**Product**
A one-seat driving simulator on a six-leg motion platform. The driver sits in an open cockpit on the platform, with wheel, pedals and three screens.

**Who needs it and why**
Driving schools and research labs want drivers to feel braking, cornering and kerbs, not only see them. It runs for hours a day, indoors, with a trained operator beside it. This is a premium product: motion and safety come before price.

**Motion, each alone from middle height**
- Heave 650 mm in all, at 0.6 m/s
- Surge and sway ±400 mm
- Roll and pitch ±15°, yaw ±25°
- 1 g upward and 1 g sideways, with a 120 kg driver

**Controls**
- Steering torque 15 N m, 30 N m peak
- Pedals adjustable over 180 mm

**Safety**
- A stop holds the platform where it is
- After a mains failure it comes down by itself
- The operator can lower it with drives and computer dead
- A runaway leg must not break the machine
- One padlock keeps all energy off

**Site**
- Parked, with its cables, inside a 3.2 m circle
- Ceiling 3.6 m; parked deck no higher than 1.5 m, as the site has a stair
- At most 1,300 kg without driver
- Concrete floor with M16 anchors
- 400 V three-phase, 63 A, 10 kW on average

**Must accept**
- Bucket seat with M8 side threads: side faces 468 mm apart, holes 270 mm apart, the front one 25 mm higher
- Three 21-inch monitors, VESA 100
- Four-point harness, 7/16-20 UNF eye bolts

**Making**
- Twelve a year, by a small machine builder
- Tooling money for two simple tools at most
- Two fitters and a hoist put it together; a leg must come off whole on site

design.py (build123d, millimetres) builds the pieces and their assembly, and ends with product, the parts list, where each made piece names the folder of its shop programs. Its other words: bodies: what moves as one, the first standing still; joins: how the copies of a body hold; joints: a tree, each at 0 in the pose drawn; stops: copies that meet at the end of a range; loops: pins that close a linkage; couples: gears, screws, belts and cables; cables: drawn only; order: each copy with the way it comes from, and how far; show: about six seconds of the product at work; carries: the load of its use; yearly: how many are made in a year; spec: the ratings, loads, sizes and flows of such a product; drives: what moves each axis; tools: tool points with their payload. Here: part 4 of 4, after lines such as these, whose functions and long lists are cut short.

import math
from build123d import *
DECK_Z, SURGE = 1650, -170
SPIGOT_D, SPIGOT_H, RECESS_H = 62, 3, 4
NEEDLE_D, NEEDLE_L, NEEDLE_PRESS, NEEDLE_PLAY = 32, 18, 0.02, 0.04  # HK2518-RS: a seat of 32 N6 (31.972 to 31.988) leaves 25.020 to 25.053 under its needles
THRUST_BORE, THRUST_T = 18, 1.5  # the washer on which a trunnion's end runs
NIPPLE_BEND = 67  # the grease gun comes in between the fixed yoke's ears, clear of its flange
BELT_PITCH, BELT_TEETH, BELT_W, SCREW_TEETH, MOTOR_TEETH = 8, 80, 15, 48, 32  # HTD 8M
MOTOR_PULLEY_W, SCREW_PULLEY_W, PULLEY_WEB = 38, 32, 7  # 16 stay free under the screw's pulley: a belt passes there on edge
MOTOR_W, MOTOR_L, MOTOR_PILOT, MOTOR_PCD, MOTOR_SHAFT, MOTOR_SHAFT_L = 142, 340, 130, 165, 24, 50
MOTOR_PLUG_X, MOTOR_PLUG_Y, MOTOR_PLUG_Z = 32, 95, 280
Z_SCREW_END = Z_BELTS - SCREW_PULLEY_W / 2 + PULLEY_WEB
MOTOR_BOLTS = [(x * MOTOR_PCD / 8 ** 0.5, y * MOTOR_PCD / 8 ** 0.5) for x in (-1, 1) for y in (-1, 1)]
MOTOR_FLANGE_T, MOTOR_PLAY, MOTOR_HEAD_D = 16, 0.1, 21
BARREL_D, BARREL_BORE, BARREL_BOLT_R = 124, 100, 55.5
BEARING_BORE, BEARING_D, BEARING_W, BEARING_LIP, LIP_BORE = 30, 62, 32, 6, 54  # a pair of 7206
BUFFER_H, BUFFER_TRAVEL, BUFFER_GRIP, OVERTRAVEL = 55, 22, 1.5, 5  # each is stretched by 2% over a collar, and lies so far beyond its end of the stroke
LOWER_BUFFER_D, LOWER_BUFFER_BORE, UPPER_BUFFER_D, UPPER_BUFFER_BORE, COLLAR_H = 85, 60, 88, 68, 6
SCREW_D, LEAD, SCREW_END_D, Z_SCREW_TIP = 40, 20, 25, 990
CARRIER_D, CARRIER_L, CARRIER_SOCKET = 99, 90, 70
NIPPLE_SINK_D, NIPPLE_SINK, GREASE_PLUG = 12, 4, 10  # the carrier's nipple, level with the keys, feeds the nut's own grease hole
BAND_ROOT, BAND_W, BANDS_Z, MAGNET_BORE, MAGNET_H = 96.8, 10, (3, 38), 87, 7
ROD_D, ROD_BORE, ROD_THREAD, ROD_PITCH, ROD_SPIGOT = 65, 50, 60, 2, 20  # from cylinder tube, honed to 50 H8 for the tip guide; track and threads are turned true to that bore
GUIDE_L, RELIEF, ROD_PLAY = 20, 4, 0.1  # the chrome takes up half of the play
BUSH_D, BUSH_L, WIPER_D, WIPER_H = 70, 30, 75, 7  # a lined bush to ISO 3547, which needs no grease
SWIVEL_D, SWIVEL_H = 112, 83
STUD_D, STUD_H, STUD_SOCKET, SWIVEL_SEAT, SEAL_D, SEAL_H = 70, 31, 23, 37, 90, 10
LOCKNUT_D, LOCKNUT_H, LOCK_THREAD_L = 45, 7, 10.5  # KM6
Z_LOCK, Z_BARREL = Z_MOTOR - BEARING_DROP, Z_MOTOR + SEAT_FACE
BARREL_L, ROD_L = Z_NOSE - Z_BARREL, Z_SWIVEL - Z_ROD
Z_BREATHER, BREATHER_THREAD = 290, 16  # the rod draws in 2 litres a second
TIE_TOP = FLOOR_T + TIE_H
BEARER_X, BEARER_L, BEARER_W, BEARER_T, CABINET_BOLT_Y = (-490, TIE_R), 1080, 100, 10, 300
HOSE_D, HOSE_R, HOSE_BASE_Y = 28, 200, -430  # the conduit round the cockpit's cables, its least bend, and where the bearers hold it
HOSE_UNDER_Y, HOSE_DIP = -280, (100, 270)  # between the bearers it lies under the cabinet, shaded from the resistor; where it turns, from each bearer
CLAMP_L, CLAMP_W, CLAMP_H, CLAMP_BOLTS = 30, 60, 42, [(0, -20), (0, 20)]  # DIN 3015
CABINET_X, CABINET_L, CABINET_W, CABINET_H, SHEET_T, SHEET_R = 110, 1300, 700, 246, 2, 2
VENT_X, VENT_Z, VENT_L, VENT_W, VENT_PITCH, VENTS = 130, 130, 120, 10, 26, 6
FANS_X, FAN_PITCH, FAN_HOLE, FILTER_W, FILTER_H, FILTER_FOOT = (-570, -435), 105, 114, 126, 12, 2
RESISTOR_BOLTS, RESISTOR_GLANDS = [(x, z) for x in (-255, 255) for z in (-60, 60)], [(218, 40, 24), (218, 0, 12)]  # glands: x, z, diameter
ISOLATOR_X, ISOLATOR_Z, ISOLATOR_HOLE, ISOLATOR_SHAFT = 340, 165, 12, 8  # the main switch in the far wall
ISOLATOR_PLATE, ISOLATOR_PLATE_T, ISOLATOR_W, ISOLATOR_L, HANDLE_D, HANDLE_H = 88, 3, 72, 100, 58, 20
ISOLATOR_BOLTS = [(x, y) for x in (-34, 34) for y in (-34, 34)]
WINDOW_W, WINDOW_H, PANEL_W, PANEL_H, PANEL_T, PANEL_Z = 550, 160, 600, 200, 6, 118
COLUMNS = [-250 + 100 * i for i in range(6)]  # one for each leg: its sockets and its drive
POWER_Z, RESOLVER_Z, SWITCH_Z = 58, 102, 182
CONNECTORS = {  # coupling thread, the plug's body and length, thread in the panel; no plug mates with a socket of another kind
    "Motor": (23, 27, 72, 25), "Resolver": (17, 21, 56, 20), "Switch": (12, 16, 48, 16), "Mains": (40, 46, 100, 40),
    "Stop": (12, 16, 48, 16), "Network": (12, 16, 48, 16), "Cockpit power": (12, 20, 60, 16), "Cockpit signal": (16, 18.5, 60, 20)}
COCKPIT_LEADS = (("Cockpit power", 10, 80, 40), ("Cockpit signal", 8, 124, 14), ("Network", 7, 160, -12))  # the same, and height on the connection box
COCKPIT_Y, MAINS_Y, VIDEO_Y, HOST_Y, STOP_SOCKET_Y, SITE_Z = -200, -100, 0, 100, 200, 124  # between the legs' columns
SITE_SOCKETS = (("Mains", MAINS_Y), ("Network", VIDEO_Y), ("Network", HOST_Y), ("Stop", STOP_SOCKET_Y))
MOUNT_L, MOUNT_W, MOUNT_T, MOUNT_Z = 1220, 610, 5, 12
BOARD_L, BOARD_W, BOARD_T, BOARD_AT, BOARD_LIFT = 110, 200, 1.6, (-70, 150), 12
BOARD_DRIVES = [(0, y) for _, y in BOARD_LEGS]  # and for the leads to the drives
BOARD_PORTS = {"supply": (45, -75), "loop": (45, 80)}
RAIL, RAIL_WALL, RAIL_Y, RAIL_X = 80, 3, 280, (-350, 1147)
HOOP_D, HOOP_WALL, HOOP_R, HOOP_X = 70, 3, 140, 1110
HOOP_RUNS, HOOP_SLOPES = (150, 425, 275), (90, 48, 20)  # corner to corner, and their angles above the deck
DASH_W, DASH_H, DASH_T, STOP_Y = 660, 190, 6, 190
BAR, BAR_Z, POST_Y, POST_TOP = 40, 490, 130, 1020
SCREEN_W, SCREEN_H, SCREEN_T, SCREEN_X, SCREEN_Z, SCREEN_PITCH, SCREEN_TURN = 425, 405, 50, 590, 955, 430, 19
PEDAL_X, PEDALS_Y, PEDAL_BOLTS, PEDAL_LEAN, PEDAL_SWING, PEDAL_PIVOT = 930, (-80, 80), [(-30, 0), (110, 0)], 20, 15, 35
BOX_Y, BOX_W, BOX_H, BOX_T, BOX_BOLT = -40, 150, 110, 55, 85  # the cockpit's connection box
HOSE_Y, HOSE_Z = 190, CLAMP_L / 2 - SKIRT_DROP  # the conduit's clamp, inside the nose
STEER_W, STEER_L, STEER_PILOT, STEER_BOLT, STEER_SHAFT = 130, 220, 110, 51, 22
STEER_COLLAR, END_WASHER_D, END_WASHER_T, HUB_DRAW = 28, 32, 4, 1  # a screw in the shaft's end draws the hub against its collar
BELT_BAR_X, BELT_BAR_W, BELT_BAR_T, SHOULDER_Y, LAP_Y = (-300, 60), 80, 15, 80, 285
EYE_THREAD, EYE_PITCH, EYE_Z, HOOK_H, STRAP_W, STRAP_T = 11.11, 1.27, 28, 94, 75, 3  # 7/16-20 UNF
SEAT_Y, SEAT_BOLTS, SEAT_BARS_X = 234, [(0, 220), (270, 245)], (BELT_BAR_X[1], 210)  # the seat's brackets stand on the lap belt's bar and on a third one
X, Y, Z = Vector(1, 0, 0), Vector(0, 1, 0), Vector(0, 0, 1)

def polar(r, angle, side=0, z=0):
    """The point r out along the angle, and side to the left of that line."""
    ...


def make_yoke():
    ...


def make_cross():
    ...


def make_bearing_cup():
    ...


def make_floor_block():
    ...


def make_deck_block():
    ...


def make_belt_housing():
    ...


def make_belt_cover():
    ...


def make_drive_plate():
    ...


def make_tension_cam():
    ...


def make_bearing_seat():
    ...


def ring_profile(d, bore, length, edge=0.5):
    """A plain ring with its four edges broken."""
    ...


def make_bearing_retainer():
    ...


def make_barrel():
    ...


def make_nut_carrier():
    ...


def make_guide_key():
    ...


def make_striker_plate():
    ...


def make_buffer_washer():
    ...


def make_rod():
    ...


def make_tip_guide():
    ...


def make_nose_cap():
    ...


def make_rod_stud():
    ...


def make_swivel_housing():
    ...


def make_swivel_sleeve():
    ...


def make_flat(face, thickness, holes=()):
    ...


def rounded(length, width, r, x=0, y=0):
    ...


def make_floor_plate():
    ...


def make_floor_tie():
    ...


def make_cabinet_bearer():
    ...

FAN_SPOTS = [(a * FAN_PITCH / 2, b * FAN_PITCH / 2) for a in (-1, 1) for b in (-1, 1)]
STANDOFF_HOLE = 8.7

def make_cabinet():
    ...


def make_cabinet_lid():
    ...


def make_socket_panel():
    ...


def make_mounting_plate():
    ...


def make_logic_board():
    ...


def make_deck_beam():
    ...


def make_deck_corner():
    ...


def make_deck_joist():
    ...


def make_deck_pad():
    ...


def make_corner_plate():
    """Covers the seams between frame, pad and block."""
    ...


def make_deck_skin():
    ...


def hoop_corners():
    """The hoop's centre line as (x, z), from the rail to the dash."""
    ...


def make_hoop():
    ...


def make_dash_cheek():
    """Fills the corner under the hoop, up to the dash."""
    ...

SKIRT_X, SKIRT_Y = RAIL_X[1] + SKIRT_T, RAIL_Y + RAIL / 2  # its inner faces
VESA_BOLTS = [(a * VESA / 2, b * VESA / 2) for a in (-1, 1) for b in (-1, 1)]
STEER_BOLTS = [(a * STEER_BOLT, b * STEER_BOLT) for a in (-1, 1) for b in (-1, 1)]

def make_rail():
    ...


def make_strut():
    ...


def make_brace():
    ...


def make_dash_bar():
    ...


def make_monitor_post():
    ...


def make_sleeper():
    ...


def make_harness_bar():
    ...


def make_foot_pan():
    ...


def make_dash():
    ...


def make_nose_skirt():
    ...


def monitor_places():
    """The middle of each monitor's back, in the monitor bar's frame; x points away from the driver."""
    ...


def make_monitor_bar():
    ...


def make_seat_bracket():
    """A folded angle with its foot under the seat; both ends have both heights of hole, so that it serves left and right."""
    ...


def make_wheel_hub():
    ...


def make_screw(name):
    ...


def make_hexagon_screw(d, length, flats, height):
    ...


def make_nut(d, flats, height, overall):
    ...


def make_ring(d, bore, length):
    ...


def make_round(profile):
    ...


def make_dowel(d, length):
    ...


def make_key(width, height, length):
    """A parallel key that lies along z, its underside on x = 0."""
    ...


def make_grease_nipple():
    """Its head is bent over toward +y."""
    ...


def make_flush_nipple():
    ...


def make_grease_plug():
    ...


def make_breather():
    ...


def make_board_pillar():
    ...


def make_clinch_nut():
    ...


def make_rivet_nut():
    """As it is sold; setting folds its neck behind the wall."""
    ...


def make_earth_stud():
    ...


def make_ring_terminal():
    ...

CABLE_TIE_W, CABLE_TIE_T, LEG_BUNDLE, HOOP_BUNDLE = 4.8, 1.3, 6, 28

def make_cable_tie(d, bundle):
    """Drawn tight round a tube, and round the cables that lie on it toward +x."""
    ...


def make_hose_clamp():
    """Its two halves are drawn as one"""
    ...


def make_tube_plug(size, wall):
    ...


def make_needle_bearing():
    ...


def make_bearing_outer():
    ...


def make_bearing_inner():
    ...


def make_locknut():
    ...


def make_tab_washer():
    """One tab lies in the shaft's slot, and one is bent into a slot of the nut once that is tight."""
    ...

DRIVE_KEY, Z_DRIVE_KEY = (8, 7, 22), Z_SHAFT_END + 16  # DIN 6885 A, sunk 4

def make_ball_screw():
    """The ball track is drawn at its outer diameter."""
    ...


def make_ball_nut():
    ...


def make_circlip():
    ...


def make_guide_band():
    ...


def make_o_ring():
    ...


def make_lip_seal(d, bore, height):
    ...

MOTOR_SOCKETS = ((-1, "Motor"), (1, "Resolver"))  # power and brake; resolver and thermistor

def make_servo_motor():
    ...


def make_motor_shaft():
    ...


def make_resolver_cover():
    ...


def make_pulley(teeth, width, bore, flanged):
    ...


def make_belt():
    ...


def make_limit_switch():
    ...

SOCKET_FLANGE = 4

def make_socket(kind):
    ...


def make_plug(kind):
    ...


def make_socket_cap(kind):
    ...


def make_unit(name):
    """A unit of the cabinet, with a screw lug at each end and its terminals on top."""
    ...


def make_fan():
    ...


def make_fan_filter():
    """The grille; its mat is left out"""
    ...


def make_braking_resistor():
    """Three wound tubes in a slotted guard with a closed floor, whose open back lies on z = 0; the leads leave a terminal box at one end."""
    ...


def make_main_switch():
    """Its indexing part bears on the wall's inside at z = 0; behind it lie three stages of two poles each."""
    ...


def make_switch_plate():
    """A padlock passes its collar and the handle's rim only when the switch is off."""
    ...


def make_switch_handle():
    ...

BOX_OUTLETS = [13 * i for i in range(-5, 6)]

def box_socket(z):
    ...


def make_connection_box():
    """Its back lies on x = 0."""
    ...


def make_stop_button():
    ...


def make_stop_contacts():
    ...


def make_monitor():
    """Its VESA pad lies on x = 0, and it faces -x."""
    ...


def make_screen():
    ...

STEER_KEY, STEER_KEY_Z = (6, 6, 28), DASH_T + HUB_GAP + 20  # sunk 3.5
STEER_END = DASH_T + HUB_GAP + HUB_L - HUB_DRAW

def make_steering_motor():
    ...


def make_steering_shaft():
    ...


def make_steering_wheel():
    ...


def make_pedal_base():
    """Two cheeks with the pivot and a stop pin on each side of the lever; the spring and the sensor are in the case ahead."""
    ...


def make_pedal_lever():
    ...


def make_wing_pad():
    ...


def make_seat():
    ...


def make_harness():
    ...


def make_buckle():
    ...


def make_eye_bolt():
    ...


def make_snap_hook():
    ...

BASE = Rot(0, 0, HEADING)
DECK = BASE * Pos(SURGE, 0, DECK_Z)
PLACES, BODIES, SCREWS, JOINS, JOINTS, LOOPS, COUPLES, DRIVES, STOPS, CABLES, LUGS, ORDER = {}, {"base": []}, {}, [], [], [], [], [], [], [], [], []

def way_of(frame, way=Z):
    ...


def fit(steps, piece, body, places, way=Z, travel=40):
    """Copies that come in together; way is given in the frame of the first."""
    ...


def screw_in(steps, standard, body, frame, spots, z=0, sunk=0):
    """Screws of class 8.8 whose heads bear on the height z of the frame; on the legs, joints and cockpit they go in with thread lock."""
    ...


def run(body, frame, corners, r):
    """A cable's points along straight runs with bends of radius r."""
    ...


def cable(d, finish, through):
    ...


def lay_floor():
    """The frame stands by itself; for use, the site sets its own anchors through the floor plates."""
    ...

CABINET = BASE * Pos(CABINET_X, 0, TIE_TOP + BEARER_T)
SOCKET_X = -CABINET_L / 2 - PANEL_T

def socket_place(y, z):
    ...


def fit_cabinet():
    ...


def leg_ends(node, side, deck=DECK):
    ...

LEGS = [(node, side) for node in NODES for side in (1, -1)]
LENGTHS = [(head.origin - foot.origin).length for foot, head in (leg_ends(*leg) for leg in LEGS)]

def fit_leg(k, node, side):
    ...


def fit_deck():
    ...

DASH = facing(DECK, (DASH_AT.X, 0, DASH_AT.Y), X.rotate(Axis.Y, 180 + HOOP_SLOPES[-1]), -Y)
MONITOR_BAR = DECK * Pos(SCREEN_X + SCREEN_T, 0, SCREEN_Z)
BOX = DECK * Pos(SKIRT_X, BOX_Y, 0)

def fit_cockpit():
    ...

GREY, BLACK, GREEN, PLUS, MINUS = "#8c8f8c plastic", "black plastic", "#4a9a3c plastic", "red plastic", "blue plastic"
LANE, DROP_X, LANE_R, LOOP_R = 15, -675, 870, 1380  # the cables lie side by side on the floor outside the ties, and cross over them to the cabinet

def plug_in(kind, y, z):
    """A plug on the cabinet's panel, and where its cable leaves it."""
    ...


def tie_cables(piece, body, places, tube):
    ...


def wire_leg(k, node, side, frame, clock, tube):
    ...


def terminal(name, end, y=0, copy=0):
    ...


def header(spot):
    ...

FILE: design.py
def wire_cabinet():
    inside = SOCKET_X + PANEL_T + 8
    (_, _, power_z, _), (_, _, signal_z, _), (_, _, video_z, _) = COCKPIT_LEADS

    def arch(d, finish, a, b, z):
        cable(d, finish, run("base", CABINET, [a, (a.X, a.Y, z), (b.X, b.Y, z), b], 3.2 * d))

    def from_socket(d, finish, y, start, b, z, last=()):
        cable(d, finish, run("base", CABINET, [(inside, y, start), (-590, y, start), (-520, y, z), (-200, y, z), *(last or [(b.X, b.Y, z)]), b], 3.2 * d))

    def to_resistor(d, finish, gland, a, z):
        x, height, _ = gland
        end = Vector(x, 14 - CABINET_W / 2, VENT_Z + height)
        cable(d, finish, run("base", CABINET, [a, (a.X, a.Y, z), (x - 18, end.Y + 90, z), end + Y * 30, end], 3.2 * d))

    def pole(x, depth, z):
        """A terminal of the main switch, from the middle of its back."""
        return Vector(ISOLATOR_X + x, SHEET_T + ISOLATOR_L - CABINET_W / 2 - depth, ISOLATOR_Z + z)

    def from_switch(d, finish, a, out, b):
        cable(d, finish, run("base", CABINET, [a, *(a + move for move in out), (b.X, b.Y, a.Z), b], 3.2 * d))

    for kind, y in SITE_SOCKETS:  # the site's own cables go here
        fit(ORDER, f"{kind} cap", "base", socket_place(y, SITE_Z) * Pos(0, 0, SOCKET_FLANGE), Z, 110)

    # Mains
    inlet = pole(15, 0, 22)
    from_socket(16, BLACK, MAINS_Y, SITE_Z, inlet, 228, [(inlet.X, MAINS_Y, 228), inlet + Y * 50])
    from_socket(6, GREEN, MAINS_Y + 12, SITE_Z, terminal("Earth bar", -1), 200)
    from_switch(16, BLACK, pole(-ISOLATOR_W / 2, 20, 0), [], terminal("Main breaker", 1, -18))
    arch(16, BLACK, terminal("Main breaker", -1, 20), terminal("Mains filter", 1), 226)
    arch(16, BLACK, terminal("Mains filter", -1, 10), terminal("Contactor", 1, 10), 200)
    arch(16, BLACK, terminal("Contactor", -1, 10), terminal("Contactor", 1, 10, 1), 200)
    arch(16, BLACK, terminal("Contactor", -1, 10, 1), terminal("Power block", 1, -60), 200)
    for i in range(6):
        arch(9, BLACK, terminal("Power block", -1, 28 * i - 70), terminal("Servo drive", 1, -10, i), 192 + 8 * i)

    # 230 V; the steering's core runs through both contactors
    arch(8, BLACK, terminal("Mains filter", -1, 30), terminal("Transformer", 1, -60), 205)
    arch(6, BLACK, terminal("Transformer", -1, 20), terminal("Power supply", 1, -25), 195)
    from_socket(8, BLACK, COCKPIT_Y + 4, power_z, terminal("Transformer", -1, -40), 214)
    arch(4, BLACK, terminal("Transformer", -1, -70), terminal("Contactor", 1, 32), 185)
    arch(4, BLACK, terminal("Contactor", -1, 32), terminal("Contactor", 1, 32, 1), 170)
    from_socket(4, BLACK, COCKPIT_Y - 4, power_z, terminal("Contactor", -1, 32, 1), 186)

    # DC link, braking and return to park
    for finish, x, y in ((PLUS, -4, -30), (MINUS, 4, -15)):
        for i in range(5):
            arch(7, finish, terminal("Servo drive", -1, y, i) + X * x, terminal("Servo drive", -1, y, i + 1) + X * x, 175)
        arch(7, finish, terminal("Servo drive", -1, y + 50, 5) + X * x, terminal("Braking chopper", -1, y + 40), 236)
        arch(4, finish, terminal("Return-home unit", -1, y + 40), terminal("Braking chopper", -1, y), 150)
    to_resistor(14, BLACK, RESISTOR_GLANDS[0], terminal("Braking chopper", 1), 182)
    to_resistor(4, GREY, RESISTOR_GLANDS[1], terminal("Braking chopper", 1, 25), 165)

    # Batteries
    arch(6, PLUS, terminal("Battery", 1, 0, 1), terminal("Battery", 1), 175)
    for finish, s, copy in ((PLUS, 1, 1), (BLACK, -1, 0)):
        from_switch(6, finish, pole(ISOLATOR_W / 2, 50, 15 + 12 * s), [X * 45], terminal("Battery", -1, 0, copy))
        from_switch(6, finish, pole(10 + 8 * s, 0, -24), [Y * (86 + 8 * s)], terminal("Battery contactor", 1, 8 * s - 2))
        arch(6, finish, terminal("Battery contactor", -1, 20 * s), terminal("Return-home unit", 1, 15 * s), 216 - 4 * s)
        arch(6, finish, terminal("Battery contactor", -1, 12 * s), terminal("Power supply", 1, 12 + 12 * s), 166 - 4 * s)

    # 24 V, each lead with two cores
    arch(10, GREY, terminal("Power supply", -1, 20), terminal("Fuse block", 1, 16), 175)
    ways = [terminal("Fuse block", -1, 9 * i - 18) for i in range(5)] + [terminal("Fuse block", 1, 10 * i - 18) for i in range(3)]
    fans = [(3, Vector(x, 19 + SHEET_T - CABINET_W / 2, VENT_Z + 60), 220) for x in FANS_X]
    branches = fans + [(7, terminal("Servo drive", 1, 20, 2), 188), (7, terminal("Brake relay", 1, -10), 145), (4, header(BOARD_PORTS["supply"]), 155),
                       (4, terminal("Speed monitor", 1, -10), 150), (4, terminal("Safety controller", 1), 174), (4, terminal("Motion computer", -1, -40), 150)]
    for way, (d, load, z) in zip(ways, branches):
        arch(d, BLACK, way, load, z)

    # Brakes and rescue: the lowering relays' lead carries brake current, coils and the chain of their mirror contacts
    arch(7, GREY, terminal("Brake relay", -1, 12), terminal("Servo drive", 1, 12, 3), 182)
    arch(7, GREY, terminal("Brake relay", -1, -4), terminal("Lowering relay", -1, -20, 3), 174)
    for i in range(5):
        arch(7, GREY, terminal("Lowering relay", 1, 20, i), terminal("Lowering relay", 1, -20, i + 1), 102)
    arch(6, GREY, terminal("Safety controller", 1, 20), terminal("Brake relay", 1, 12), 196)
    arch(5, GREY, terminal("Safety controller", 1, -10), terminal("Speed monitor", 1, 10), 190)
    for i, y in enumerate(COLUMNS):
        from_socket(5, GREY, y + 7, RESOLVER_Z, terminal("Speed monitor", -1, 8 * i - 20), 242)

    # Stop circuit
    from_socket(6, GREY, STOP_SOCKET_Y, SITE_Z, terminal("Safety controller", -1, 0), 203)
    from_socket(5, GREY, COCKPIT_Y - 4, signal_z, terminal("Safety controller", -1, 10), 209)  # the driver's button, and the steering's safe torque off
    arch(4, GREY, terminal("Safety controller", -1, -10), header(BOARD_PORTS["loop"]), 145)
    arch(4, GREY, terminal("Safety controller", -1, 20), terminal("Servo drive", 1, 35, 5), 180)
    for i in range(2):  # coil and mirror contact
        arch(5, GREY, terminal("Safety controller", -1, -20 - 8 * i), terminal("Contactor", 1, -25, i), 230 + 6 * i)
    arch(4, GREY, terminal("Safety controller", -1, 28), terminal("Braking chopper", 1, -25), 150)
    arch(4, GREY, terminal("Safety controller", 1, -20), terminal("Return-home unit", 1, 30), 168)
    arch(4, GREY, terminal("Safety controller", 1, 10), terminal("Power supply", 1, 36), 160)  # mains failure, battery low
    from_socket(4, GREY, STOP_SOCKET_Y - 5, SITE_Z, terminal("Battery contactor", 1, 22), 236)  # the coil, by way of the site's isolator
    arch(4, GREY, terminal("Safety controller", 1, -28), terminal("Battery contactor", 1, -22), 208)  # its return and mirror contact

    # Signals
    from_socket(5, GREY, COCKPIT_Y + 4, signal_z, terminal("Motion computer", -1, 30), 221)
    from_socket(6, GREY, HOST_Y, SITE_Z, terminal("Motion computer", -1, 0), 217)
    cable(6, GREY, run("base", CABINET, [(inside, VIDEO_Y, SITE_Z), (-615, VIDEO_Y, SITE_Z), (-615, VIDEO_Y - 50, video_z), (-615, COCKPIT_Y, video_z), (inside, COCKPIT_Y, video_z)], 20))
    arch(4, GREY, terminal("Motion computer", 1, 40), terminal("Safety controller", 1, 28), 145)
    arch(4, GREY, terminal("Motion computer", -1, 55), terminal("Servo drive", 1, 28, 5), 188)
    for i, spot in enumerate(BOARD_DRIVES):
        arch(4, GREY, header(spot), terminal("Servo drive", 1, 5, i), 167)
        if i:  # from drive to drive: 24 V for logic and brakes; safe torque off; bus
            for d, x, y, z in ((8, -5, 20, 180), (4, 2, 35, 166), (4, 6, 28, 172)):
                arch(d, GREY, terminal("Servo drive", 1, y, i - 1) + X * x, terminal("Servo drive", 1, -y - 2, i) + X * x, z)

    # Earth
    arch(6, GREEN, terminal("Earth bar", 1), terminal("Power block", 1, 70), 110)
    wall, lid = ((CABINET.inverse() * lug).position for lug in LUGS[:2])
    bar = terminal("Earth bar", -1) + X * 6
    cable(4, GREEN, run("base", CABINET, [wall, wall - X * 25, (wall.X - 25, wall.Y + 30, 120), (bar.X, bar.Y, 120), bar], 13))
    bar = terminal("Earth bar", 1) - X * 6
    cable(4, GREEN, run("base", CABINET, [lid, lid + X * 25, lid + Vector(90, 0, -40), lid + Vector(230, 20, -60), lid + Vector(230, 100, -60), (bar.X, bar.Y, lid.Z - 60), bar], 13))  # slack to lift the lid


def hang_umbilical():
    """Power, signal and video run in one conduit, which clamps hold in the nose and on both bearers. Its loop rests on the floor, and lifts as the deck rises.
    Far aft it leans on the lid's cool, rounded front edge."""
    for x in BEARER_X:
        clamp = BASE * Pos(x, HOSE_BASE_Y, TIE_TOP + BEARER_T)
        fit(ORDER, "Hose clamp", "base", clamp)
        screw_in(ORDER, "ISO4762 M6x50", "base", clamp, CLAMP_BOLTS, CLAMP_H)
    top = Vector(SKIRT_X - CLAMP_H / 2, HOSE_Y, HOSE_Z + CLAMP_L / 2)
    end, low = Vector(BEARER_X[0] - CLAMP_L / 2, HOSE_BASE_Y, TIE_TOP + BEARER_T + CLAMP_H / 2), HOSE_D / 2 + 0.5
    floor = [(top.X + SURGE, HOSE_Y, 2 * HOSE_R), (top.X + SURGE, HOSE_Y, low), (1400, HOSE_Y, low), (1400, end.Y, low), (1050, end.Y, low), (830, end.Y, end.Z)]
    (aft, front), (leave, land) = BEARER_X, HOSE_DIP
    floor += [(front - leave, end.Y, end.Z), (front - land, HOSE_UNDER_Y, low), (aft + land, HOSE_UNDER_Y, low), (aft + leave, end.Y, end.Z), end]
    cable(HOSE_D, BLACK, run("deck", DECK, [top, top - Z * 2 * CLAMP_L], 0) + run("base", BASE, floor, HOSE_R))
    for i, (kind, d, z, box_z) in enumerate(COCKPIT_LEADS):
        place, lie = box_socket(box_z), polar(5.5, 90 + 120 * i)
        fit(ORDER, f"{kind} plug" if kind == "Network" else f"{kind} coupling", "deck", BOX * place.location, Z, 20)
        start = place.from_local_coords(Z * CONNECTORS[kind][2]) + Vector(SKIRT_X, BOX_Y)
        cable(d, BLACK, run("deck", DECK, [start, (top.X + lie.X, top.Y + lie.Y, box_z), top + lie], 3.2 * d))
        plug, start = plug_in(kind, COCKPIT_Y, z), end + Vector(0, lie.X, -lie.Y)
        cable(d, BLACK, run("base", BASE, [start, start - X * 45, (DROP_X + 20, start.Y, plug.Z), (DROP_X + 20, plug.Y, plug.Z), plug], 3.2 * d))


def wire_cockpit(left_hoop):
    x = SKIRT_X - BOX_T / 2 - 12
    outlets = [Vector(x, BOX_Y + y, BOX_H / 2 + 12) for y in BOX_OUTLETS]
    for a, y, back, z in zip(outlets, PEDALS_Y, (1068, 1050), (125, 135)):  # with a loop for setting the pedals nearer
        cable(5, BLACK, run("deck", DECK, [a, (a.X, a.Y, z), (a.X, a.Y - 110, z), (back, a.Y - 110, z), (back, y + 14, z), (PEDAL_X + 96, y + 14, z)], 16))

    knee = hoop_corners()[1]
    hoop = Plane((knee.X, RAIL_Y, knee.Y), x_dir=-Y, z_dir=(-X).rotate(Axis.Y, HOOP_SLOPES[1]))
    tie_cables("Hoop tie", "deck", [DECK * hoop.location * Pos(0, 0, s) for s in (90, 260)], left_hoop)
    lug = (DECK.inverse() * LUGS[2]).position
    cable(4, GREEN, run("deck", DECK, [lug, lug - Z * 25, (x, lug.Y + 30, lug.Z - 25), (x, BOX_Y - BOX_W / 2, lug.Z - 25)], 13))

    def up_the_hoop(i, d, rest):
        """Nine cables lie in one bundle on the inner side of the left hoop."""
        a, across = outlets[2 + i], X * (HOOP_D + HOOP_BUNDLE) / 2 + polar(HOOP_BUNDLE / 2 - 3.6, 40 * i)
        cable(d, BLACK, run("deck", DECK, [a, (a.X, a.Y, 190 - 7 * i), *(hoop.from_local_coords(across + Z * s) for s in (40, 300)), *rest], 25))

    def on_dash(x, z):
        return (DECK.inverse() * DASH * Pos(x, 0, z)).position

    for i, (d, across, z, lead) in enumerate(((7, 15, -STEER_L, 50), (6, -15, -STEER_L, 50), (5, -STOP_Y, -48, 100))):  # steering: power; bus and safe torque off. Stop button
        up_the_hoop(i, d, [on_dash(across, z - lead), on_dash(across, z)])
    for i, (d, y) in enumerate(((7, 44), (6, 36))):  # each monitor's power and video
        middle, left, right = ((DECK.inverse() * MONITOR_BAR * m * Pos(-SCREEN_T / 2, y, -SCREEN_H / 2)).position for m in monitor_places())
        up_the_hoop(3 + i, d, [(760, 225, 640 - 8 * i), left - Z * 50, left])
        for j, b in enumerate((middle, right)):
            x_run = 720 + 8 * (2 * j + i)
            up_the_hoop(5 + 2 * j + i, d, [(x_run, 190, 715), (x_run, b.Y, 715), b - Z * 37, b])


lay_floor()
fit_cabinet()
LEG_FRAMES = [fit_leg(k, *leg) for k, leg in enumerate(LEGS, 1)]
fit_deck()
LEFT_HOOP = fit_cockpit()
for k, (leg, placed) in enumerate(zip(LEGS, LEG_FRAMES), 1):
    wire_leg(k, *leg, *placed)
wire_cabinet()
hang_umbilical()
wire_cockpit(LEFT_HOOP)


def copies(piece, shape=None):
    shape = shape or (make_screw(SCREWS[piece]) if piece in SCREWS else make_unit(piece))
    return [place * shape for place in PLACES[piece]]


def flown(seconds, x=0, y=0, z=0, roll=0, pitch=0, yaw=0, wheel=0, throttle=0, brake=0):
    deck = BASE * Pos(x, y, 1700 + z) * Rot(0, 0, yaw) * Rot(0, pitch, 0) * Rot(roll, 0, 0)
    ends = [leg_ends(*leg, deck) for leg in LEGS]
    strokes = {f"leg {k}": round((head.origin - foot.origin).length - length, 1) for k, ((foot, head), length) in enumerate(zip(ends, LENGTHS), 1)}
    return {"move": strokes | {"steering": wheel, "throttle": throttle, "brake pedal": brake}, "seconds": seconds}


if __name__ == "__main__":
    assembly = Compound(children=[
        *copies("Floor plate", make_floor_plate()),  # Floor plate
        *copies("Floor block", make_floor_block()),  # Floor block
        *copies("Floor tie", make_floor_tie()),  # Floor tie
        *copies("Cabinet bearer", make_cabinet_bearer()),  # Cabinet bearer
        *copies("Cabinet", make_cabinet()),  # Cabinet
        *copies("Cabinet lid", make_cabinet_lid()),  # Cabinet lid
        *copies("Socket panel", make_socket_panel()),  # Socket panel
        *copies("Mounting plate", make_mounting_plate()),  # Mounting plate
        *copies("Logic board", make_logic_board()),  # Logic board
        *copies("Yoke", make_yoke()),  # Yoke
        *copies("Cross", make_cross()),  # Cross
        *copies("Bearing cup", make_bearing_cup()),  # Bearing cup
        *copies("Belt housing", make_belt_housing()),  # Belt housing
        *copies("Drive plate", make_drive_plate()),  # Drive plate
        *copies("Tension cam", make_tension_cam()),  # Tension cam
        *copies("Bearing seat", make_bearing_seat()),  # Bearing seat
        *copies("Bearing retainer", make_bearing_retainer()),  # Bearing retainer
        *copies("Belt cover", make_belt_cover()),  # Belt cover
        *copies("Barrel", make_barrel()),  # Barrel
        *copies("Nut carrier", make_nut_carrier()),  # Nut carrier
        *copies("Guide key", make_guide_key()),  # Guide key
        *copies("Striker plate", make_striker_plate()),  # Striker plate
        *copies("Buffer washer", make_buffer_washer()),  # Buffer washer
        *copies("Rod", make_rod()),  # Rod
        *copies("Tip guide", make_tip_guide()),  # Tip guide
        *copies("Nose cap", make_nose_cap()),  # Nose cap
        *copies("Rod stud", make_rod_stud()),  # Rod stud
        *copies("Swivel housing", make_swivel_housing()),  # Swivel housing
        *copies("Swivel sleeve", make_swivel_sleeve()),  # Swivel sleeve
        *copies("Deck beam", make_deck_beam()),  # Deck beam
        *copies("Deck corner", make_deck_corner()),  # Deck corner
        *copies("Deck joist", make_deck_joist()),  # Deck joist
        *copies("Deck pad", make_deck_pad()),  # Deck pad
        *copies("Deck block", make_deck_block()),  # Deck block
        *copies("Corner plate", make_corner_plate()),  # Corner plate
        *copies("Deck skin", make_deck_skin()),  # Deck skin
        *copies("Sleeper", make_sleeper()),  # Sleeper
        *copies("Rail", make_rail()),  # Rail
        *copies("Harness bar", make_harness_bar()),  # Harness bar
        *copies("Foot pan", make_foot_pan()),  # Foot pan
        *copies("Nose skirt", make_nose_skirt()),  # Nose skirt
        *copies("Hoop", make_hoop()),  # Hoop
        *copies("Dash cheek", make_dash_cheek()),  # Dash cheek
        *copies("Strut", make_strut()),  # Strut
        *copies("Brace", make_brace()),  # Brace
        *copies("Dash bar", make_dash_bar()),  # Dash bar
        *copies("Monitor post", make_monitor_post()),  # Monitor post
        *copies("Dash", make_dash()),  # Dash
        *copies("Monitor bar", make_monitor_bar()),  # Monitor bar
        *copies("Seat bracket", make_seat_bracket()),  # Seat bracket
        *copies("Wheel hub", make_wheel_hub()),  # Wheel hub
        *copies("Needle bearing", make_needle_bearing()),  # Needle bearing
        *copies("Thrust washer", make_ring(NEEDLE_D - 0.25, THRUST_BORE, THRUST_T)),  # Thrust washer
        *copies("Lower buffer", make_ring(LOWER_BUFFER_D, LOWER_BUFFER_BORE, BUFFER_H)),  # Lower buffer
        *copies("Upper buffer", make_ring(UPPER_BUFFER_D, UPPER_BUFFER_BORE, BUFFER_H)),  # Upper buffer
        *copies("Bearing outer", make_bearing_outer()),  # Bearing outer
        *copies("Bearing inner", make_bearing_inner()),  # Bearing inner
        *copies("Locknut", make_locknut()),  # Locknut
        *copies("Tab washer", make_tab_washer()),  # Tab washer
        *copies("Rod bush", make_round(ring_profile(BUSH_D + 0.04, ROD_D + 0.04, BUSH_L))),  # Rod bush
        *copies("Ball screw", make_ball_screw()),  # Ball screw
        *copies("Ball nut", make_ball_nut()),  # Ball nut
        *copies("Guide band", make_guide_band()),  # Guide band
        *copies("Ring magnet", make_ring(CARRIER_D - 1, MAGNET_BORE, MAGNET_H - 1)),  # Ring magnet
        *copies("Circlip", make_circlip()),  # Circlip
        *copies("Barrel seal", make_o_ring()),  # Barrel seal
        *copies("Wiper", make_lip_seal(WIPER_D, ROD_D - 0.3, WIPER_H)),  # Wiper
        *copies("Swivel seal", make_lip_seal(SEAL_D, STUD_D - 0.2, SEAL_H)),  # Swivel seal
        *copies("Servo motor", make_servo_motor()),  # Servo motor
        *copies("Motor shaft", make_motor_shaft()),  # Motor shaft
        *copies("Resolver cover", make_resolver_cover()),  # Resolver cover
        *copies("Rating plate", make_flat(rounded(70, 76, 3), 1)),  # Rating plate
        *copies("Motor pulley", make_pulley(MOTOR_TEETH, MOTOR_PULLEY_W, MOTOR_SHAFT, flanged=True)),  # Motor pulley
        *copies("Screw pulley", make_pulley(SCREW_TEETH, SCREW_PULLEY_W, SCREW_END_D, flanged=False)),  # Screw pulley
        *copies("Belt", make_belt()),  # Belt
        *copies("Drive key", make_key(*DRIVE_KEY)),  # Drive key
        *copies("Limit switch", make_limit_switch()),  # Limit switch
        *copies("Grease nipple", make_grease_nipple()),  # Grease nipple
        *copies("Flush nipple", make_flush_nipple()),  # Flush nipple
        *copies("Grease plug", make_grease_plug()),  # Grease plug
        *copies("Breather", make_breather()),  # Breather
        *copies("Motor socket", make_socket("Motor")),  # Motor socket
        *copies("Resolver socket", make_socket("Resolver")),  # Resolver socket
        *copies("Switch socket", make_socket("Switch")),  # Switch socket
        *copies("Mains socket", make_socket("Mains")),  # Mains socket
        *copies("Stop socket", make_socket("Stop")),  # Stop socket
        *copies("Network socket", make_socket("Network")),  # Network socket
        *copies("Cockpit power socket", make_socket("Cockpit power")),  # Cockpit power socket
        *copies("Cockpit signal socket", make_socket("Cockpit signal")),  # Cockpit signal socket
        *copies("Motor plug", make_plug("Motor")),  # Motor plug
        *copies("Resolver plug", make_plug("Resolver")),  # Resolver plug
        *copies("Switch plug", make_plug("Switch")),  # Switch plug
        *copies("Network plug", make_plug("Network")),  # Network plug
        *copies("Cockpit power plug", make_plug("Cockpit power")),  # Cockpit power plug
        *copies("Cockpit signal plug", make_plug("Cockpit signal")),  # Cockpit signal plug
        *copies("Motor coupling", make_plug("Motor")),  # Motor coupling
        *copies("Resolver coupling", make_plug("Resolver")),  # Resolver coupling
        *copies("Cockpit power coupling", make_plug("Cockpit power")),  # Cockpit power coupling
        *copies("Cockpit signal coupling", make_plug("Cockpit signal")),  # Cockpit signal coupling
        *copies("Mains cap", make_socket_cap("Mains")),  # Mains cap
        *copies("Stop cap", make_socket_cap("Stop")),  # Stop cap
        *copies("Network cap", make_socket_cap("Network")),  # Network cap
        *copies("Fan", make_fan()),  # Fan
        *copies("Fan filter", make_fan_filter()),  # Fan filter
        *copies("Braking resistor", make_braking_resistor()),  # Braking resistor
        *copies("Main switch", make_main_switch()),  # Main switch
        *copies("Switch plate", make_switch_plate()),  # Switch plate
        *copies("Switch handle", make_switch_handle()),  # Switch handle
        *copies("Hose clamp", make_hose_clamp()),  # Hose clamp
        *copies("Board pillar", make_board_pillar()),  # Board pillar
        *copies("Standoff", make_ring(STANDOFF_HOLE, 6, MOUNT_Z)),  # Standoff
        *copies("Connection box", make_connection_box()),  # Connection box
        *copies("Stop button", make_stop_button()),  # Stop button
        *copies("Stop contacts", make_stop_contacts()),  # Stop contacts
        *copies("Monitor", make_monitor()),  # Monitor
        *copies("Screen", make_screen()),  # Screen
        *copies("Steering motor", make_steering_motor()),  # Steering motor
        *copies("Steering shaft", make_steering_shaft()),  # Steering shaft
        *copies("Steering key", make_key(*STEER_KEY)),  # Steering key
        *copies("End washer", make_ring(END_WASHER_D, 8.4, END_WASHER_T)),  # End washer
        *copies("Steering wheel", make_steering_wheel()),  # Steering wheel
        *copies("Pedal base", make_pedal_base()),  # Pedal base
        *copies("Pedal lever", make_pedal_lever()),  # Pedal lever
        *copies("Seat", make_seat()),  # Seat
        *copies("Wing pad", make_wing_pad()),  # Wing pad
        *copies("Harness", make_harness()),  # Harness
        *copies("Buckle", make_buckle()),  # Buckle
        *copies("Snap hook", make_snap_hook()),  # Snap hook
        *copies("Eye bolt", make_eye_bolt()),  # Eye bolt
        *copies("Rail plug", make_tube_plug(RAIL, RAIL_WALL)),  # Rail plug
        *copies("Post plug", make_tube_plug(BAR, 3)),  # Post plug
        *copies("Dowel 10x24", make_dowel(10, 24)),  # Dowel 10x24
        *copies("Dowel 8x20", make_dowel(8, 20)),  # Dowel 8x20
        *copies("Clinch nut", make_clinch_nut()),  # Clinch nut
        *copies("Rivet nut", make_rivet_nut()),  # Rivet nut
        *copies("Earth stud", make_earth_stud()),  # Earth stud
        *copies("Ring terminal", make_ring_terminal()),  # Ring terminal
        *copies("Leg tie", make_cable_tie(BARREL_D, LEG_BUNDLE)),  # Leg tie
        *copies("Hoop tie", make_cable_tie(HOOP_D, HOOP_BUNDLE)),  # Hoop tie
        *copies("Nut M5", make_nut(5, 8, 4.7, 6.2)),  # Nut M5
        *copies("Nut M6", make_nut(6, 10, 5.2, 7)),  # Nut M6
        *copies("Nut M10", make_nut(10, 16, 8.4, 11.4)),  # Nut M10
        *copies("Washer M10", make_ring(20, 10.5, 2)),  # Washer M10
        *copies("Servo drive"),  # Servo drive
        *copies("Power block"),  # Power block
        *copies("Earth bar"),  # Earth bar
        *copies("Contactor"),  # Contactor
        *copies("Main breaker"),  # Main breaker
        *copies("Mains filter"),  # Mains filter
        *copies("Safety controller"),  # Safety controller
        *copies("Power supply"),  # Power supply
        *copies("Motion computer"),  # Motion computer
        *copies("Transformer"),  # Transformer
        *copies("Battery"),  # Battery
        *copies("Return-home unit"),  # Return-home unit
        *copies("Braking chopper"),  # Braking chopper
        *copies("Battery contactor"),  # Battery contactor
        *copies("Fuse block"),  # Fuse block
        *copies("Speed monitor"),  # Speed monitor
        *copies("Brake relay"),  # Brake relay
        *copies("Lowering relay"),  # Lowering relay
        *copies("Button screw M4x12"),  # Button screw M4x12
        *copies("Button screw M5x12"),  # Button screw M5x12
        *copies("Button screw M5x16"),  # Button screw M5x16
        *copies("Cap screw M10x25"),  # Cap screw M10x25
        *copies("Cap screw M10x35"),  # Cap screw M10x35
        *copies("Cap screw M12x16"),  # Cap screw M12x16
        *copies("Cap screw M12x50"),  # Cap screw M12x50
        *copies("Cap screw M3x6"),  # Cap screw M3x6
        *copies("Cap screw M4x16"),  # Cap screw M4x16
        *copies("Cap screw M4x25"),  # Cap screw M4x25
        *copies("Cap screw M5x12"),  # Cap screw M5x12
        *copies("Cap screw M5x16"),  # Cap screw M5x16
        *copies("Cap screw M5x8"),  # Cap screw M5x8
        *copies("Cap screw M6x12"),  # Cap screw M6x12
        *copies("Cap screw M6x16"),  # Cap screw M6x16
        *copies("Cap screw M6x25"),  # Cap screw M6x25
        *copies("Cap screw M6x45"),  # Cap screw M6x45
        *copies("Cap screw M6x50"),  # Cap screw M6x50
        *copies("Cap screw M6x55"),  # Cap screw M6x55
        *copies("Cap screw M8x10"),  # Cap screw M8x10
        *copies("Cap screw M8x16"),  # Cap screw M8x16
        *copies("Cap screw M8x20"),  # Cap screw M8x20
        *copies("Cap screw M8x30"),  # Cap screw M8x30
        *copies("Cap screw M8x70"),  # Cap screw M8x70
        *copies("Countersunk screw M4x10"),  # Countersunk screw M4x10
        *copies("Countersunk screw M6x20"),  # Countersunk screw M6x20
        *copies("Countersunk screw M8x20"),  # Countersunk screw M8x20
        *copies("Countersunk screw M8x35"),  # Countersunk screw M8x35
        *copies("Set screw M6x10"),  # Set screw M6x10
        *copies("Hexagon screw M10x30", make_hexagon_screw(10, 30, 16, 6.4)),  # Hexagon screw M10x30
    ])


def made(material, finish):
    return {"material": material, "finish": finish}

def bought(name, material, finish, grams, *threads, **more):
    return {"bought": name, "material": material, "finish": finish, "grams": grams, **({"threads": list(threads)} if threads else {}), **more}


def thread(male, d, pitch, start, end):
    return {"male": male, "d": d, "pitch": pitch, "from": Vector(start), "to": Vector(end)}


STEEL, SHEET, ALUMINIUM = "mild steel S235", "steel DC01", "aluminium 6061-T6"
RED, BEIGE, DARK, ANODISED = "#8f2f28 paint", "#b4b29e paint", "#3a3e42 paint", "black anodised"
MADE = {
    "Yoke": made("alloy steel 42CrMo4", "blackened steel"), "Cross": made("case-hardening steel 16MnCr5", "steel"), "Bearing cup": made("steel C45", "blackened steel"),
    "Floor block": made(ALUMINIUM, ANODISED), "Deck block": made(ALUMINIUM, ANODISED), "Belt housing": made(ALUMINIUM, ANODISED), "Drive plate": made(ALUMINIUM, ANODISED),
    "Bearing seat": made(ALUMINIUM, ANODISED), "Bearing retainer": made("steel C45", "blackened steel"), "Belt cover": made("aluminium 5052-H32", ANODISED),
    "Barrel": made("aluminium 6063-T6", ANODISED), "Nut carrier": made("aluminium 7075-T6", "aluminium"), "Guide key": made("acetal (POM)", "white plastic"),
    "Rod": made("structural steel S355", "chrome") | {"threads": [thread(True, ROD_THREAD, ROD_PITCH, Z * a, Z * b) for a, b in ((-ROD_SPIGOT, -RELIEF), (ROD_L + RELIEF, ROD_L + ROD_SPIGOT))]},
    "Tip guide": made("acetal (POM)", "white plastic"), "Nose cap": made(ALUMINIUM, ANODISED), "Tension cam": made("steel C45", "blackened steel"),
    "Rod stud": made("alloy steel 42CrMo4", "blackened steel"), "Swivel housing": made(ALUMINIUM, ANODISED), "Swivel sleeve": made("steel C45", "blackened steel"),
    "Floor plate": made(STEEL, BEIGE), "Floor tie": made(STEEL, BEIGE), "Cabinet bearer": made(STEEL, BEIGE), "Cabinet": made(SHEET, BEIGE), "Cabinet lid": made(SHEET, BEIGE),
    "Socket panel": made("aluminium 5052-H32", BEIGE), "Mounting plate": made(STEEL, "zinc steel"), "Logic board": made("FR4", "green plastic"),
    **{name: made(STEEL, DARK) for name in ("Deck beam", "Deck corner", "Deck joist", "Deck pad")}, "Deck skin": made("aluminium 5052-H32", "aluminium"),
    **{name: made(STEEL, RED) for name in ("Sleeper", "Rail", "Harness bar", "Foot pan", "Nose skirt", "Hoop", "Dash cheek", "Strut", "Brace", "Dash bar", "Monitor post", "Monitor bar", "Dash")},
    "Seat bracket": made("structural steel S355", "black paint"), "Wheel hub": made(ALUMINIUM, ANODISED), "Corner plate": made("aluminium 5052-H32", ANODISED),
    "Striker plate": made("structural steel S355", "blackened steel"), "Buffer washer": made("stainless steel 304", "stainless steel")}
MADE["Nut carrier"]["threads"] = [thread(False, ROD_THREAD, ROD_PITCH, Z * CARRIER_SOCKET, Z * CARRIER_L)]
MADE["Rod stud"]["threads"] = [thread(False, ROD_THREAD, ROD_PITCH, Z * 0, Z * (STUD_SOCKET - RELIEF)), thread(True, BEARING_BORE, 1.5, Z * (SWIVEL_SEAT + BEARING_W), Z * (SWIVEL_H - SPIGOT_H - 1))]

MOTOR = "brushless servo motor 142 flange with tapped holes, 400 V, 12 N m, 35 N m peak, 3000 rpm, with resolver, thermistor and 24 V 20 N m brake"
SPINDLE, PAIR = "ball screw and preloaded nut 40 x 20, ends machined, grease hole in the nut's body, 37 kN dynamic, 62 kN static", "angular contact ball bearing 7206, sealed pair matched back to back, 30 x 62 x 32"
STEERING, PEDAL = "direct-drive servo motor 130 flange, 230 V, 15 N m, 30 N m peak, with encoder, amplifier and safe torque off", "sprung electronic pedal with position and force sensor, 5 V"
MONITOR, SEAT, HARNESS, STOP = "LCD monitor 21 inch, 230 V 45 W, VESA 100", "racing bucket seat, side mount M8", "four-point harness, 75 mm webbing, with snap hooks and 7/16-20 UNF eye bolts", "emergency stop button 22 mm, 2 NC"
UNIT_DATA = {"Servo drive": ("servo drive 400 V, 12 A, 30 A peak, with fan, DC link terminals, resolver and limit inputs, brake output, safe torque off", "#30343a plastic", 6500),
             "Power block": ("power distribution block with six fused ways, 4 poles, 500 V 80 A", "grey plastic", 900), "Earth bar": ("earth bar, 8 ways", "brass", 200),
             "Contactor": ("safety contactor 4 poles with mirror contact, 400 V 65 A, coil 24 V 5 W with varistor", "grey plastic", 1500),
             "Main breaker": ("circuit breaker 4 poles, 400 V 50 A, curve C", "white plastic", 500),
             "Mains filter": ("mains filter 3 phases, 400 V 65 A", "aluminium", 3500), "Safety controller": ("safety controller 24 V, two channels, 24 inputs, 10 safe outputs, field bus, manual reset", "yellow plastic", 600),
             "Power supply": ("power supply and battery charger 230 V to 24 V 20 A, with mains-failure and battery-low contacts", "aluminium", 1500), "Motion computer": ("fanless motion computer 24 V 30 W, Ethernet", "aluminium", 2500),
             "Transformer": ("control transformer 400 V to 230 V, 1.6 kVA, with fuses on both sides", "grey steel", 21000), "Battery": ("sealed lead battery 12 V 28 Ah in its holder, fused at 40 A", "black plastic", 9000),
             "Return-home unit": ("isolated step-up converter 24 V to 560 V, 500 W, with enable input, fuse and blocking diode", "aluminium", 1200),
             "Braking chopper": ("braking chopper 780 V, 60 A peak, with fault contact and fast discharge", "aluminium", 1500),
             "Battery contactor": ("DC contactor 2 poles with mirror contact, 24 V 50 A, coil 24 V 5 W with diode", "grey plastic", 500),
             "Fuse block": ("electronic fuse block 24 V 40 A, eight current-limiting ways of 1 to 8 A", "grey plastic", 300),
             "Speed monitor": ("safe speed and position monitor for six resolvers, 24 V 10 W, two channels", "yellow plastic", 700),
             "Brake relay": ("safety relay with two force-guided contacts in series, 24 V 10 A, coils 24 V 3 W", "yellow plastic", 350),
             "Lowering relay": ("dynamic braking relay, four force-guided changeover poles 400 V 25 A, three resistors 4.7 ohm 25 W, coil 24 V 3 W", "grey plastic", 400)}
ISOLATOR = "main switch with padlock handle, 2 positions 0-1, 6 poles, 400 V 63 A and 24 V DC 63 A, plate 88 x 88"
INSERTS = {  # what each kind of connector holds, and the grams of its socket and its plug
    "Motor": ("6-pole power insert, 630 V 30 A", 70, 130), "Resolver": ("12-pole signal insert, 60 V 3 A", 40, 60), "Switch": ("A-coded, 5 poles, 60 V 4 A", 24, 23),
    "Mains": ("4-pole power insert, 630 V 70 A", 250, 0), "Stop": ("A-coded, 12 poles, 30 V 1.5 A", 24, 0), "Network": ("X-coded, 8 poles, 10 Gbit/s", 24, 30),
    "Cockpit power": ("K-coded, 4 poles and earth, 630 V 12 A", 28, 45), "Cockpit signal": ("14-pole signal insert, 60 V 3 A", 35, 45)}


def connectors():
    """Whichever side is live has socket contacts: the panel's outlets and the cables' far ends. Only the mains inlet has pins."""
    pieces = {}
    for kind, (d, _, _, stem) in CONNECTORS.items():
        insert, socket_grams, plug_grams = INSERTS[kind]
        nut = thread(False, d, 1, Z * 0, Z * 16)
        pieces[f"{kind} socket"] = bought(f"keyed circular panel {'inlet with pins' if kind == 'Mains' else 'socket'} M{d}, {insert}", "brass", "nickel", socket_grams,
                                          thread(True, stem, 1.5, -Z * (PANEL_T + 8), Z * 0), thread(True, d, 1, Z * SOCKET_FLANGE, Z * (SOCKET_FLANGE + 16)))
        for word, contacts in (("plug", "pins"), ("coupling", "socket contacts")):
            pieces[f"{kind} {word}"] = bought(f"keyed circular cable plug M{d} with {contacts} and cord grip, {insert}", "zinc", "#202422 plastic", plug_grams, nut)
        pieces[f"{kind} cap"] = bought(f"protective screw cap for an M{d} socket", "PA6", "black plastic", round(d * d / 100 + 1, 1), nut)
    return {piece: data for piece, data in pieces.items() if piece in PLACES}


BOUGHT = {
    **{piece: {"bought": standard, "finish": "zinc steel"} for piece, standard in SCREWS.items()},
    "Dowel 10x24": {"bought": "ISO2338 10x24"}, "Dowel 8x20": {"bought": "ISO2338 8x20"}, "Nut M10": {"bought": "ISO7040 M10"},
    "Washer M10": {"bought": "ISO7089 M10"}, "Standoff": {"bought": "STANDOFF M6x12"}, "Clinch nut": {"bought": "CLINCH M4"}, "Earth stud": {"bought": "STUD M6x16"},
    "Nut M5": {"bought": "ISO7040 M5"}, "Nut M6": {"bought": "ISO7040 M6"}, "Ring terminal": bought("bare crimp ring terminal M6, 4-6 mm2", "copper, tinned", "tin", 1.9),
    "Rivet nut": bought("blind rivet nut M8, flat head, sheet 3-5.5, steel", "zinc steel", "zinc steel", 7.3, thread(False, 8, 1.25, -Z * 11, -Z * 19)),
    "Leg tie": bought("black nylon cable tie, 4.8 wide and 450 long", "PA6", "black plastic", 3), "Hoop tie": bought("black nylon cable tie, 4.8 wide and 300 long", "PA6", "black plastic", 2),
    "Lower buffer": bought("solid polyester elastomer buffer ring 85 x 60 x 55, 45 Shore D, 560 J in 22 mm", "TPE", "black rubber", 180),
    "Upper buffer": bought("solid polyester elastomer buffer ring 88 x 68 x 55, 45 Shore D, 480 J in 22 mm", "TPE", "black rubber", 155),
    "Thrust washer": bought("steel-backed PTFE thrust washer 18 x 32 x 1.5", "steel", "grey steel", 6),
    "Needle bearing": bought("drawn cup needle bearing HK2518-RS, 25 x 32 x 18, sealed at one end", "bearing steel", "bright steel", 29),
    "Bearing outer": bought(PAIR, "bearing steel", "ground steel", 200), "Bearing inner": bought(PAIR, "bearing steel", "ground steel", 200),
    "Locknut": bought("bearing locknut KM6, DIN 981, M30 x 1.5", "steel", "steel", 45, thread(False, BEARING_BORE, 1.5, Z * 0, Z * LOCKNUT_H)),
    "Tab washer": bought("tab washer MB6, DIN 5406", "steel", "steel", 8), "Rod bush": bought("wrapped plain bush, steel-backed with PTFE lining, 65 x 70 x 30", "steel", "grey steel", 120),
    "Ball screw": bought(SPINDLE, "bearing steel", "bright steel", 7000, thread(True, BEARING_BORE, 1.5, Z * (Z_LOCK - LOCK_THREAD_L), Z * (Z_LOCK + 2)), thread(False, 8, 1.25, Z * Z_SCREW_END, Z * (Z_SCREW_END + 19))),
    "Ball nut": bought(SPINDLE, "bearing steel", "grey steel", 1500),
    "Guide band": bought("split guide band 10 x 1.5 for a 100 bore", "PTFE", "#d8c878 plastic", 10, flexible=True), "Ring magnet": bought("bonded neodymium ring magnet 98 x 87 x 6", "neodymium magnet", "black plastic", 57),
    "Circlip": bought("shaft circlip DIN 471 25 x 1.2, groove 23.9 x 1.3", "spring steel", "blackened spring steel", 1.8, flexible=True), "Barrel seal": {"bought": "ORING 122x3", "material": "rubber NBR"},
    "Wiper": bought("rod wiper 65 x 75 x 7, steel-cased", "rubber NBR", "black rubber", 14), "Swivel seal": bought("rotary shaft seal 70 x 90 x 10, type A, nbr", "rubber NBR", "black rubber", 50),
    "Servo motor": bought(MOTOR, "aluminium", "#1c2024 paint", 21500,
                          *[thread(True, CONNECTORS[kind][0], 1, (s * MOTOR_PLUG_X, MOTOR_PLUG_Y, MOTOR_PLUG_Z), (s * MOTOR_PLUG_X, MOTOR_PLUG_Y, MOTOR_PLUG_Z - 16)) for s, kind in MOTOR_SOCKETS],
                          *[thread(False, 10, 1.5, p, (*p, MOTOR_FLANGE_T)) for p in MOTOR_BOLTS]),
    "Motor shaft": bought(MOTOR, "steel", "steel", 380, thread(False, 8, 1.25, -Z * MOTOR_SHAFT_L, Z * (19 - MOTOR_SHAFT_L))),
    "Resolver cover": bought(MOTOR, "aluminium", "#5a48b4 paint", 600), "Rating plate": bought(MOTOR, "aluminium", "white paint", 15),
    "Screw pulley": bought("timing pulley HTD 8M, 48 teeth, 30 mm belt, no flanges, hard-anodised aluminium on a steel hub, bored to order 25, keyway", "aluminium", "aluminium", 1000),
    "Motor pulley": bought("timing pulley HTD 8M, 32 teeth, 30 mm belt, flanged, hard-anodised aluminium on a steel hub, bored to order 24, keyway", "aluminium", "aluminium", 550),
    "Belt": bought("timing belt round-tooth 8 mm, 15 wide, endless, 640 long, 80 teeth, aramid cords, in matched pairs", "rubber", "black rubber", 48, flexible=True),
    "Drive key": bought("parallel key DIN 6885 A 8 x 7 x 22", "steel", "steel", 9), "Steering key": bought("parallel key DIN 6885 A 6 x 6 x 28", "steel", "steel", 8),
    "Limit switch": bought("bistable magnetic limit switch, 24 V 0.5 A, 2 NC", "PA6", "black plastic", 80),
    "Grease nipple": bought(f"cone-head lubricator M6, angled {NIPPLE_BEND} degrees", "steel", "zinc steel", 8, thread(True, 6, 1, -Z * 5.5, Z * 0)),
    "Flush nipple": bought("funnel-type lubricator DIN 3405, M6", "steel", "zinc steel", 2, thread(True, 6, 1, -Z * 6, Z * 0)),
    "Grease plug": bought("hexagon screw plug M10 x 1 with sealing coat", "steel", "blackened steel", 10, thread(True, GREASE_PLUG, 1, -Z * 8, Z * 0)),
    "Breather": bought("flat breather with sintered filter M16 x 1.5, bore 10", "brass", "black paint", 20, thread(True, BREATHER_THREAD, 1.5, -Z * 5.5, Z * 0)),
    **connectors(),
    **{piece: bought(name, "steel", finish, grams) for piece, (name, finish, grams) in UNIT_DATA.items()},
    "Braking resistor": bought("braking resistor 15 ohm 2.5 kW, 40 kW peak, in a guard, with thermal switch", "steel", "zinc steel", 7000),
    "Main switch": bought(ISOLATOR, "PA6", "black plastic", 650, *[thread(False, 4, 0.7, p, (*p, 12)) for p in ISOLATOR_BOLTS]),
    "Switch plate": bought(ISOLATOR, "PA6", "yellow plastic", 40), "Switch handle": bought(ISOLATOR, "PA6", "red plastic", 40),
    "Fan": bought("axial fan 120 x 120 x 38, 24 V 11 W, 220 m3/h free and 110 behind its filter, threaded inserts", "PBT", "black plastic", 300, *[thread(False, 4, 0.7, p, (*p, 12)) for p in FAN_SPOTS]),
    "Fan filter": bought("filter grille with mat for a 120 fan", "ABS", "grey plastic", 70), "Hose clamp": bought("two-part pipe clamp DIN 3015 for 28, with cover plate", "PP", "black plastic", 70),
    "Board pillar": bought("male-female hexagon standoff M3 x 12 + 6", "brass", "brass", 2.5, thread(True, 3, 0.5, -Z * 6, Z * 0), thread(False, 3, 0.5, Z * BOARD_LIFT, Z * (BOARD_LIFT - 8))),
    "Connection box": bought("fused connection box for 230 V, stop circuit and field bus, with three-head video-over-Ethernet decoder", "aluminium", "black paint", 1100,
                             *[thread(True, CONNECTORS[kind][0], 1, box_socket(z).origin, box_socket(z).offset(16).origin) for kind, _, _, z in COCKPIT_LEADS]),
    "Stop button": bought(STOP, "PA6", "red plastic", 40, thread(True, 22, 1, Z * 0, -Z * (DASH_T + 14))), "Stop contacts": bought(STOP, "PA6", "black plastic", 45, thread(False, 22, 1, Z * 0, Z * 14)),
    "Monitor": bought(MONITOR, "ABS", "#16181c plastic", 5000, *[thread(False, 4, 0.7, (0, y, z), (-11, y, z)) for y, z in VESA_BOLTS]), "Screen": bought(MONITOR, "PC", "#8cc4ec plastic", 500),
    "Steering motor": bought(STEERING, "aluminium", "black paint", 12000, *[thread(False, 8, 1.25, p, (*p, 14)) for p in STEER_BOLTS]),
    "Steering shaft": bought(STEERING, "steel", "steel", 370, thread(False, 8, 1.25, -Z * STEER_END, Z * (19 - STEER_END))), "End washer": bought("shaft end washer 8.4 x 32 x 4", "steel", "zinc steel", 23),
    "Steering wheel": bought("dished steering wheel 320, six bolts on 70", "aluminium", "black plastic", 1100),
    "Pedal base": bought(PEDAL, "aluminium", "black paint", 1100), "Pedal lever": bought(PEDAL, "aluminium", "aluminium", 300),
    "Seat": bought(SEAT, "glass-fibre composite", "#1e2020 fabric", 9500, *[thread(False, 8, 1.25, (x, s * SEAT_Y, z), (x, s * (SEAT_Y - 18), z)) for x, z in SEAT_BOLTS for s in (-1, 1)]),
    "Wing pad": bought(SEAT, "foam", "#d0502c fabric", 120),
    "Harness": bought(HARNESS, "fabric", "#c8463c fabric", 900), "Buckle": bought(HARNESS, "steel", "black paint", 350), "Snap hook": bought(HARNESS, "steel", "blackened steel", 130),
    "Eye bolt": bought(HARNESS, "steel", "zinc steel", 95, thread(True, EYE_THREAD, EYE_PITCH, Z * (1 - BELT_BAR_T), Z * 0)),
    "Rail plug": bought("ribbed tube plug 80 x 80", "LDPE", "black plastic", 40), "Post plug": bought("ribbed tube plug 40 x 40", "LDPE", "black plastic", 10)}

product = {
    "name": "Six-leg motion platform driving simulator",
    "yearly": 12,
    "pieces": {name: {"folder": name.lower().replace(" ", "_"), **piece} for name, piece in MADE.items()} | BOUGHT,
    "bodies": BODIES, "joins": JOINS, "joints": JOINTS, "loops": LOOPS, "couples": COUPLES, "stops": STOPS, "drives": DRIVES, "cables": CABLES, "order": ORDER,
    "tools": [{"on": "Seat-1", "at": (DECK * Pos(60, 0, 450)).position, "payload_kg": 120}],
    "carries": [{"on": ["Seat-1"], "newtons": 2400}, {"on": ["Seat-1"], "newtons": 1300, "way": way_of(DECK, Y)}],  # the driver at full heave acceleration, and at 1 g sideways
    "show": [flown(0.9, z=-360), flown(1.2, z=330), flown(0.9, x=200, pitch=-12, throttle=PEDAL_SWING), flown(0.9, y=180, roll=-12, yaw=10, wheel=120, throttle=6),
             flown(1.1, y=-180, roll=12, yaw=-10, wheel=-120, throttle=6), flown(0.9, x=-200, pitch=11, brake=PEDAL_SWING), flown(0.6, x=SURGE, z=DECK_Z - 1700)],
    "spec": {"grams": 1120000,
             "volts": 400, "watts": 10000, "loads": [{"joint": "leg 1", "newtons": 10000}]},
}
